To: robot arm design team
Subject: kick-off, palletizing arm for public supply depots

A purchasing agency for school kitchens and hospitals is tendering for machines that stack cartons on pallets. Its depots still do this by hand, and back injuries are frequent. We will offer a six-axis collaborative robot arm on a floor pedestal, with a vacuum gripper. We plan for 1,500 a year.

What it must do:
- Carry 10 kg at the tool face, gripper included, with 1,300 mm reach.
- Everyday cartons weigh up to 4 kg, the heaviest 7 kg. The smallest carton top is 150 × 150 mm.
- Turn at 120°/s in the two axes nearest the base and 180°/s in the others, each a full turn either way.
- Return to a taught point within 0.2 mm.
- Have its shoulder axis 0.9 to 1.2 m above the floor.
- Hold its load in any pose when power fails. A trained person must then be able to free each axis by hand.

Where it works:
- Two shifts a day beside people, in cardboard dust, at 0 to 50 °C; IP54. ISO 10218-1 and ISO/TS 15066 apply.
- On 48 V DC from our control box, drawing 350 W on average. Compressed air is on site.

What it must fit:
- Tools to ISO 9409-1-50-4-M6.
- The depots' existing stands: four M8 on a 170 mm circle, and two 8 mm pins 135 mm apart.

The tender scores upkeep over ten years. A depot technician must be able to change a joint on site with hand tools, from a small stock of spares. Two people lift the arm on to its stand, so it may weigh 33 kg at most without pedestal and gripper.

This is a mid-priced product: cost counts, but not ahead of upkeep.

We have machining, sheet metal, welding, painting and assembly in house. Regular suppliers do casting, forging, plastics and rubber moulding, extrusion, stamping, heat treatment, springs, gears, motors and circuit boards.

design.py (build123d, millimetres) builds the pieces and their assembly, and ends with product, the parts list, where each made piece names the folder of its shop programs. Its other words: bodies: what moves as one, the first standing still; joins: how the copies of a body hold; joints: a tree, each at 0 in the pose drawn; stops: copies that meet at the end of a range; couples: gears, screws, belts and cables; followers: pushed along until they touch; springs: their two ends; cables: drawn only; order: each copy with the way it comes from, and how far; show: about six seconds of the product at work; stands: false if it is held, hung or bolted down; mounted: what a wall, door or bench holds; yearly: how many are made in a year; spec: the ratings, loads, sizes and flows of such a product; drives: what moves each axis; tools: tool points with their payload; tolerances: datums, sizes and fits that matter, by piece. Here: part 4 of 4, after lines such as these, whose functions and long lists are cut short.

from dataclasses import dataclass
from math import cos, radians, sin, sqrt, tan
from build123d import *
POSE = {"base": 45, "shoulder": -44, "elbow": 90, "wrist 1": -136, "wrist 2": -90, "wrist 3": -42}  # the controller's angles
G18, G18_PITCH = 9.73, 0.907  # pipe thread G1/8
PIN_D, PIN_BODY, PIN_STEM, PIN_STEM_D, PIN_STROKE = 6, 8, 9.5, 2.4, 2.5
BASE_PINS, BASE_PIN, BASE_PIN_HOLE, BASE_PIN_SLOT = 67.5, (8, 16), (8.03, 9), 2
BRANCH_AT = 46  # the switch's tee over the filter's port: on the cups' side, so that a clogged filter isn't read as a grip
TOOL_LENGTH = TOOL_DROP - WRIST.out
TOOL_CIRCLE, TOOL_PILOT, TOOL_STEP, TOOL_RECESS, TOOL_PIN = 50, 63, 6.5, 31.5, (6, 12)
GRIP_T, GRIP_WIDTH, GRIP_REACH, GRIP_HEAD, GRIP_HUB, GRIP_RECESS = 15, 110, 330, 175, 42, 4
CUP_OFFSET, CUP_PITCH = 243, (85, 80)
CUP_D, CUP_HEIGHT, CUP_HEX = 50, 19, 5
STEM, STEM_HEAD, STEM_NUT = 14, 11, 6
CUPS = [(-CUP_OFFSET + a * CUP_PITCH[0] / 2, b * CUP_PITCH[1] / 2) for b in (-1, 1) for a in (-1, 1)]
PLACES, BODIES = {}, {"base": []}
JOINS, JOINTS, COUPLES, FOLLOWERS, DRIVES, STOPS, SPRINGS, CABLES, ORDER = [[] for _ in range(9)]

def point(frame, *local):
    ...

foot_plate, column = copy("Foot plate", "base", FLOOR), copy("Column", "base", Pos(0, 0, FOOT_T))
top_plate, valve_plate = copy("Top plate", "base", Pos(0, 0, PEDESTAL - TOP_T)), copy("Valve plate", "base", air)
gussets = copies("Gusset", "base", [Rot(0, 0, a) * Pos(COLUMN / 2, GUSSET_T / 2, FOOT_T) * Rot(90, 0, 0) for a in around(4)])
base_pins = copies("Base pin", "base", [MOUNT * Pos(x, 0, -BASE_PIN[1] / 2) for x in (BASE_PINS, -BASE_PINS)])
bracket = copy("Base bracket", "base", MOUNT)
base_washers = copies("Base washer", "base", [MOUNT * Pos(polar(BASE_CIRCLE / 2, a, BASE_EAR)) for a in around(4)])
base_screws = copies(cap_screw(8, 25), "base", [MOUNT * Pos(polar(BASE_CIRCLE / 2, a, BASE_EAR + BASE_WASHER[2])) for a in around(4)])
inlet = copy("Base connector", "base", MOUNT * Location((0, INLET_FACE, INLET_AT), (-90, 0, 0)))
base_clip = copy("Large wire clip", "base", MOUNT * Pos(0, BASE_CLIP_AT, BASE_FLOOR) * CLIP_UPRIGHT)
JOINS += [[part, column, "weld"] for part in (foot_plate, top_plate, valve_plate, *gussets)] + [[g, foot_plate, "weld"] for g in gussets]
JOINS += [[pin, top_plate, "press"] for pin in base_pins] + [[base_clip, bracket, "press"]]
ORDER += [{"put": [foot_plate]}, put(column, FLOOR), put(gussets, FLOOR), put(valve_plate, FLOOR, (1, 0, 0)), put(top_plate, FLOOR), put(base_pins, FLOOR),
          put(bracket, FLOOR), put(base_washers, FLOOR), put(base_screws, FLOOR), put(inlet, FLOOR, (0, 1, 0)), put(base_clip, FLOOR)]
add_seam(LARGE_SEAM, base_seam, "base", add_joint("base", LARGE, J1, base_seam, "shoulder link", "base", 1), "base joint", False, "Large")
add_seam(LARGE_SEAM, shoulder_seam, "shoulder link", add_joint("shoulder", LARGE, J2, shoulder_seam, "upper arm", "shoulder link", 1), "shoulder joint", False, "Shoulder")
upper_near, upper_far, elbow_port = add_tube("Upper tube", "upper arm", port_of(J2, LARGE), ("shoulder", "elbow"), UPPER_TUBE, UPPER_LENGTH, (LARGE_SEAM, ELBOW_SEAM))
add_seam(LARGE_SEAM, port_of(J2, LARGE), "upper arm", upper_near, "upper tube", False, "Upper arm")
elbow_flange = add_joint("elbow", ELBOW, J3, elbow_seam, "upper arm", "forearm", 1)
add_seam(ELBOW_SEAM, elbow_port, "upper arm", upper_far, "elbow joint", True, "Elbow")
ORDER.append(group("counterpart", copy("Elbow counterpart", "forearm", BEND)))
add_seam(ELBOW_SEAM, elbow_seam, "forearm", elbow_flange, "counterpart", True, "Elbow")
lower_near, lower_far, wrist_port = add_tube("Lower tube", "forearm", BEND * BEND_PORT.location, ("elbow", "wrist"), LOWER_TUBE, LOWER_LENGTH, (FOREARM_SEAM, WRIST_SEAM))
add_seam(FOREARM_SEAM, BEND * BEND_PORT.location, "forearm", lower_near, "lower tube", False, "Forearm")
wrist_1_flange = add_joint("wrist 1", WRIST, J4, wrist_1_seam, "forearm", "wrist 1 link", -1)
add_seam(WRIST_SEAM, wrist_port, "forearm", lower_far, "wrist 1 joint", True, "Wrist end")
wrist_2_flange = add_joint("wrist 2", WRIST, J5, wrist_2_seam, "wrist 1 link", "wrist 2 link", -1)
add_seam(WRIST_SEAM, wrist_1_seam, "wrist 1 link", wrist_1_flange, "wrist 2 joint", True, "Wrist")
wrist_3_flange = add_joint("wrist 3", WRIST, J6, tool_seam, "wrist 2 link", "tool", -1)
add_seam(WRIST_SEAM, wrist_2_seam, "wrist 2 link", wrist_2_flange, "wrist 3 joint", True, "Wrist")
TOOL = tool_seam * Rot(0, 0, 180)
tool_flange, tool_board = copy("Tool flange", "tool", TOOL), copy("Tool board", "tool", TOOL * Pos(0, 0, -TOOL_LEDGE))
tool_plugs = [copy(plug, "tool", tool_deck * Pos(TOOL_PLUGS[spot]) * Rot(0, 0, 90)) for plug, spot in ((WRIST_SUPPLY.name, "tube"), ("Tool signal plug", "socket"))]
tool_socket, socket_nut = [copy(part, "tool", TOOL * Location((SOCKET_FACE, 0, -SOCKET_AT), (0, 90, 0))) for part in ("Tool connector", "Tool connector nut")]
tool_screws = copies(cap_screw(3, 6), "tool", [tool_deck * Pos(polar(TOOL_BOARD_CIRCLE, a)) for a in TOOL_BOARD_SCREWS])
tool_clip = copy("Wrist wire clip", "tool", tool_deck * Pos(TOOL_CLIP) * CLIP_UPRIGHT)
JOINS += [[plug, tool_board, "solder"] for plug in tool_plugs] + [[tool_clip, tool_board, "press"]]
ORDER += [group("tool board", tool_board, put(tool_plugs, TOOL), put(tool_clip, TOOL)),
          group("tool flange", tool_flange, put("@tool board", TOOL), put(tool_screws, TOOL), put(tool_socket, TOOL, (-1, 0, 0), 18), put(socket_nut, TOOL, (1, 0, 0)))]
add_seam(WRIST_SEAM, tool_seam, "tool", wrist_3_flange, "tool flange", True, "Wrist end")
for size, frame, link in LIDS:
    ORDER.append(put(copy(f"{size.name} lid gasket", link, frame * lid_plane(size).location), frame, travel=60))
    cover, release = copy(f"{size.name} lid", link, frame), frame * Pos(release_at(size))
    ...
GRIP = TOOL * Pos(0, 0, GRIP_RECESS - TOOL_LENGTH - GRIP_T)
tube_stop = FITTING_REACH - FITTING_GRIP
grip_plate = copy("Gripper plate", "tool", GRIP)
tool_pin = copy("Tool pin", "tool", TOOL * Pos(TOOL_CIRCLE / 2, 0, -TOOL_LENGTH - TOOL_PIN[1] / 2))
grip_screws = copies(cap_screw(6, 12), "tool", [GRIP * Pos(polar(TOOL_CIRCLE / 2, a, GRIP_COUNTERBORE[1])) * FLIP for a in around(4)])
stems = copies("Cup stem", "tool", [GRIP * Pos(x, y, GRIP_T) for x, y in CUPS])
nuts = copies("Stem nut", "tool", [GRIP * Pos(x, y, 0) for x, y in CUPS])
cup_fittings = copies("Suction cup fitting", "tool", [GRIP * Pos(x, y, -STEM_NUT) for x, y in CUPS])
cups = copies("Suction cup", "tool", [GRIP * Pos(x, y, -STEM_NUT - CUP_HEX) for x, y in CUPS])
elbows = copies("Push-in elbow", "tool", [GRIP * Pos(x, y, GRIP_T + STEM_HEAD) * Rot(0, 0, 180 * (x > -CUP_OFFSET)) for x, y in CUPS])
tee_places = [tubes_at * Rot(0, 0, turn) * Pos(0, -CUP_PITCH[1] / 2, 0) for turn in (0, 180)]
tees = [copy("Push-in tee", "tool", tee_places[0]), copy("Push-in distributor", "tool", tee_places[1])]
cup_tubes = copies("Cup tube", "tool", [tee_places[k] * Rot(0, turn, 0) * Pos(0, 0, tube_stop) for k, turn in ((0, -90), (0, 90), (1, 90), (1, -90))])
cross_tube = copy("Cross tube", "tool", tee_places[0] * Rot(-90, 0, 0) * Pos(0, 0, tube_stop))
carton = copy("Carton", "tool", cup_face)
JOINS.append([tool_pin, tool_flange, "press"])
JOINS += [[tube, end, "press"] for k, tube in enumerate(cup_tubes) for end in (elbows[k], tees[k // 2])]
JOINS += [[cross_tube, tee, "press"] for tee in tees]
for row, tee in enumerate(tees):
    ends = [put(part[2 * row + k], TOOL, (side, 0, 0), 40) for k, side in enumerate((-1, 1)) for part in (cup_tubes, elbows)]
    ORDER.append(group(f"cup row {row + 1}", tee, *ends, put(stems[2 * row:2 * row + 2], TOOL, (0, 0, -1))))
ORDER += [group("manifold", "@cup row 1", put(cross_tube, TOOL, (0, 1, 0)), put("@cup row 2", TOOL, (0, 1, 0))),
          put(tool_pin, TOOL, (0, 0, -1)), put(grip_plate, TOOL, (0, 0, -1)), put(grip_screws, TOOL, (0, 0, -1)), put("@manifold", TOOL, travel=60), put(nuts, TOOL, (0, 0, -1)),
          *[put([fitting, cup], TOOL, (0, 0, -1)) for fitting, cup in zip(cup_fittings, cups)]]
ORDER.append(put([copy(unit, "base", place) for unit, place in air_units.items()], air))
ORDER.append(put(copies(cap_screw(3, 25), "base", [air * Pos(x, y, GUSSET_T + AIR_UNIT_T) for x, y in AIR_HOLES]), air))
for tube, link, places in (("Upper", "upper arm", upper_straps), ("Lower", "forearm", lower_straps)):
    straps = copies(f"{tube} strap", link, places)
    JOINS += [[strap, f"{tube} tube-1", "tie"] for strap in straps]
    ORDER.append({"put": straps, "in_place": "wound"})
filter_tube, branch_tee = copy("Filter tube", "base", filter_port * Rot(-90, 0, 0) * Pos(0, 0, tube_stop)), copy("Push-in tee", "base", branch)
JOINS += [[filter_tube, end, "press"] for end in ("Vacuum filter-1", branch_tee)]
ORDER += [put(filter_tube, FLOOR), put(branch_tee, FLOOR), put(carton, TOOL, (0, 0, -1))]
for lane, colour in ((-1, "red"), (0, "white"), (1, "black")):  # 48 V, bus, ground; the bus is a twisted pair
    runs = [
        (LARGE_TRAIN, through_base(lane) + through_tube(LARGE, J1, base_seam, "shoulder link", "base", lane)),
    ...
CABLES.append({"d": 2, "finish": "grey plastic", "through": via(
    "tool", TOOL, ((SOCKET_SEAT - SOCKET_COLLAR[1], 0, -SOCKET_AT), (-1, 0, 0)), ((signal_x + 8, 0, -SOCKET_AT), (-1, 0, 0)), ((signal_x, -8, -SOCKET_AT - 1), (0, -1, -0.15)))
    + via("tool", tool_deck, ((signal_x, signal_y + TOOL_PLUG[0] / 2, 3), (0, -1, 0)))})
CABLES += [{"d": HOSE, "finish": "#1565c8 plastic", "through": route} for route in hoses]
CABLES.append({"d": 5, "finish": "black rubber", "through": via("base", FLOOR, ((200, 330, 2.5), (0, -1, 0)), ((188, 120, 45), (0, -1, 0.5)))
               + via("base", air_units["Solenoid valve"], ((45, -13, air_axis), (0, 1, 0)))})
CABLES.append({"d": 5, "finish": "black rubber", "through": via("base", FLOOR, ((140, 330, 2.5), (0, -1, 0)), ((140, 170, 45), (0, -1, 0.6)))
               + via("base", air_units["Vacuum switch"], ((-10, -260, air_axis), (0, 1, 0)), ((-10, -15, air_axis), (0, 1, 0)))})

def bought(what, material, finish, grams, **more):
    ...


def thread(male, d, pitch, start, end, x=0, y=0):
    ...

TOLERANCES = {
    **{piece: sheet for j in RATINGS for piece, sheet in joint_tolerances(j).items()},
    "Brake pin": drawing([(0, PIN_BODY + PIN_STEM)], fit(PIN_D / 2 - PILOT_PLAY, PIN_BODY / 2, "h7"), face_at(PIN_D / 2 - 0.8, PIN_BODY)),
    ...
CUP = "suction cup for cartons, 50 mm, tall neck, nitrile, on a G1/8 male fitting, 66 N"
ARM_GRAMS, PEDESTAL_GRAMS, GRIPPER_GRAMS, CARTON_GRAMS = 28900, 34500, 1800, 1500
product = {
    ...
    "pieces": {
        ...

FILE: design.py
        "Base pin": {"bought": "ISO2338 {}x{}".format(*BASE_PIN)},
        "Tool pin": {"bought": "ISO2338 {}x{}".format(*TOOL_PIN)},
        "Suction cup": bought(CUP, "nitrile rubber", "black rubber", 9, flexible=True),
        "Suction cup fitting": bought(CUP, "brass", "nickel", 13, threads=[thread(True, G18, G18_PITCH, 0, 7.5)]),
        "Cup stem": bought("bulkhead union M14 x 1, G1/8 female both ends", "brass", "nickel", 35,
                           threads=[thread(True, STEM, 1, 0, -GRIP_T - STEM_NUT), thread(False, G18, G18_PITCH, STEM_HEAD, -GRIP_T - STEM_NUT)]),
        "Stem nut": bought("bulkhead nut M14 x 1", "brass", "nickel", 4.5, threads=[thread(False, STEM, 1, 0, 0.5 - STEM_NUT)]),

        "Push-in elbow": bought("push-in elbow G1/8, 8 mm tube, compact", "pbt", "black plastic", 12, threads=[thread(True, G18, G18_PITCH, 0, -6)]),
        "Push-in tee": bought("push-in tee, 8 mm tube, compact", "pbt", "#12305e plastic", 9),
        "Push-in distributor": bought("push-in distributor, four ports, 8 mm tube, compact", "pbt", "#12305e plastic", 11),
        "Cup tube": bought(f"polyurethane air tube 8 x 5.5, cut to {CUP_PITCH[0] / 2 - 2 * tube_stop:g}", "TPU", "#1565c8 plastic", 0.8, flexible=True),
        "Cross tube": bought(f"polyurethane air tube 8 x 5.5, cut to {CUP_PITCH[1] - 2 * tube_stop:g}", "TPU", "#1565c8 plastic", 2.2, flexible=True),
        "Filter tube": bought(f"polyurethane air tube 8 x 5.5, cut to {BRANCH_AT - 2 * tube_stop:g}", "TPU", "#1565c8 plastic", 1.1, flexible=True),
        # The valve has no exhaust: the blow-off line opens into the vacuum, and stays tight when it is shut.
        "Solenoid valve": bought("pneumatic solenoid valve 2 x 2/2, 8 mm push-in, 24 V DC, suction open and blow-off shut at rest", "aluminium", "aluminium", 120),
        "Ejector": bought("vacuum ejector with silencer, non-return valve and blow-off port, 1.5 mm nozzle, 8 mm push-in", "aluminium", "black anodised aluminium", 90),
        "Vacuum filter": bought("vacuum filter with bowl, 50 micron, 8 mm push-in", "pbt", "grey plastic", 50),
        "Vacuum switch": bought("vacuum switch 0 to -1 bar, 24 V DC, 8 mm push-in", "pbt", "grey plastic", 45),
        "Upper strap": bought("hook and loop strap 22 x 400", "fabric", "black fabric", 8, flexible=True),
        "Lower strap": bought("hook and loop strap 22 x 330", "fabric", "black fabric", 7, flexible=True),
        "Carton": bought("filled carton, the load", "card", "#cf9f7a paint", CARTON_GRAMS, prop=True),
    },
    "bodies": BODIES,
    "joins": JOINS,
    "joints": JOINTS,
    "couples": COUPLES,
    "followers": FOLLOWERS,
    "stops": STOPS,
    "springs": SPRINGS,
    "drives": DRIVES,
    "tools": [{"on": tool_flange, "at": point(TOOL, 0, 0, -TOOL_LENGTH), "payload_kg": 10}],
    # Rails. 48 V, 7.3 A mean and 25 A peak: from the control box, by the base connector and the red and black wires, from board to board.
    #   12 V, 0.5 A: a step-down converter on each drive board, for the gate drivers; it shuts off below 36 V.
    #   3.3 V, 0.2 A: a step-down converter on each board, for the processors, the bus transceiver and the encoders.
    # Each motor: the three-phase bridge of its joint's board, by its yellow, red and blue leads and the motor plug; a thermistor watches the bridge.
    # Each brake solenoid: soldered to that board, on 48 V behind two switches in series. Both encoder readers: soldered to it, on its SPI bus.
    # Bus: RS-485, the white twisted pair beside the supply wires.
    # Fuses: 25 A in the control box, 10 A on the elbow's board for the thinner wires beyond it, 2 A on the tool board.
    # The braking resistor is in the control box; the earth core ends on the base connector's brass body.
    # Stop: the button on the pendant slows the arm; the control box then cuts the 48 V and drains it into that resistor. On each drive board a second
    #   processor watches angles, currents and bus; by a line to each, which it reads back, it cuts the gate drivers and the solenoid, whose pin rises into the star.
    #   It does so too as soon as the gate drivers' 12 V sags.
    # Both processors keep the joint's zero, which is set at calibration, and its full turns in flash.
    # Valve and vacuum switch: 24 V outputs and input of the control box, by the black cables.
    "cables": CABLES,
    "order": ORDER,
    "show": [
        {"move": {"base": -35, "shoulder": 14, "elbow": 4, "wrist 1": -18, "wrist 3": -35}, "seconds": 1.2},
        {"move": {"shoulder": -18, "elbow": 6, "wrist 1": 12, "wrist 2": 20, "wrist 3": 0}, "seconds": 1.1},
        {"move": {"base": 80, "shoulder": -22, "elbow": 26, "wrist 1": -4, "wrist 2": 0, "wrist 3": 80}, "seconds": 1.8},
        {"move": {"shoulder": -2, "elbow": 30, "wrist 1": -28}, "seconds": 0.9},
        {"move": {"base": 0, "shoulder": 0, "elbow": 0, "wrist 1": 0, "wrist 3": 0}, "seconds": 1.4},
        {"move": {f"{name} plunger": PIN_STROKE for name in POSE}, "seconds": 0.2},  # the brakes set
    ],
    "tolerances": TOLERANCES,
    "stands": False,
    "mounted": [foot_plate],  # by four M16 anchors that belong to the floor
    "spec": {"grams": ARM_GRAMS + PEDESTAL_GRAMS + GRIPPER_GRAMS, "volts": 48, "watts": 350, "ip": 54, "celsius": [0, 50], "mates": [[tool_flange, "PCD 50"], [bracket, "PCD 170"]],
             # 0.6 bar below the room's pressure
             "flows": [{"of": "air", "bar": 0.6, "in": point(GRIP, x, y, -STEM_NUT - CUP_HEX), "out": point(tee_places[1], 0, 0, tube_stop), "bore": 3.5} for x, y in CUPS]},
}
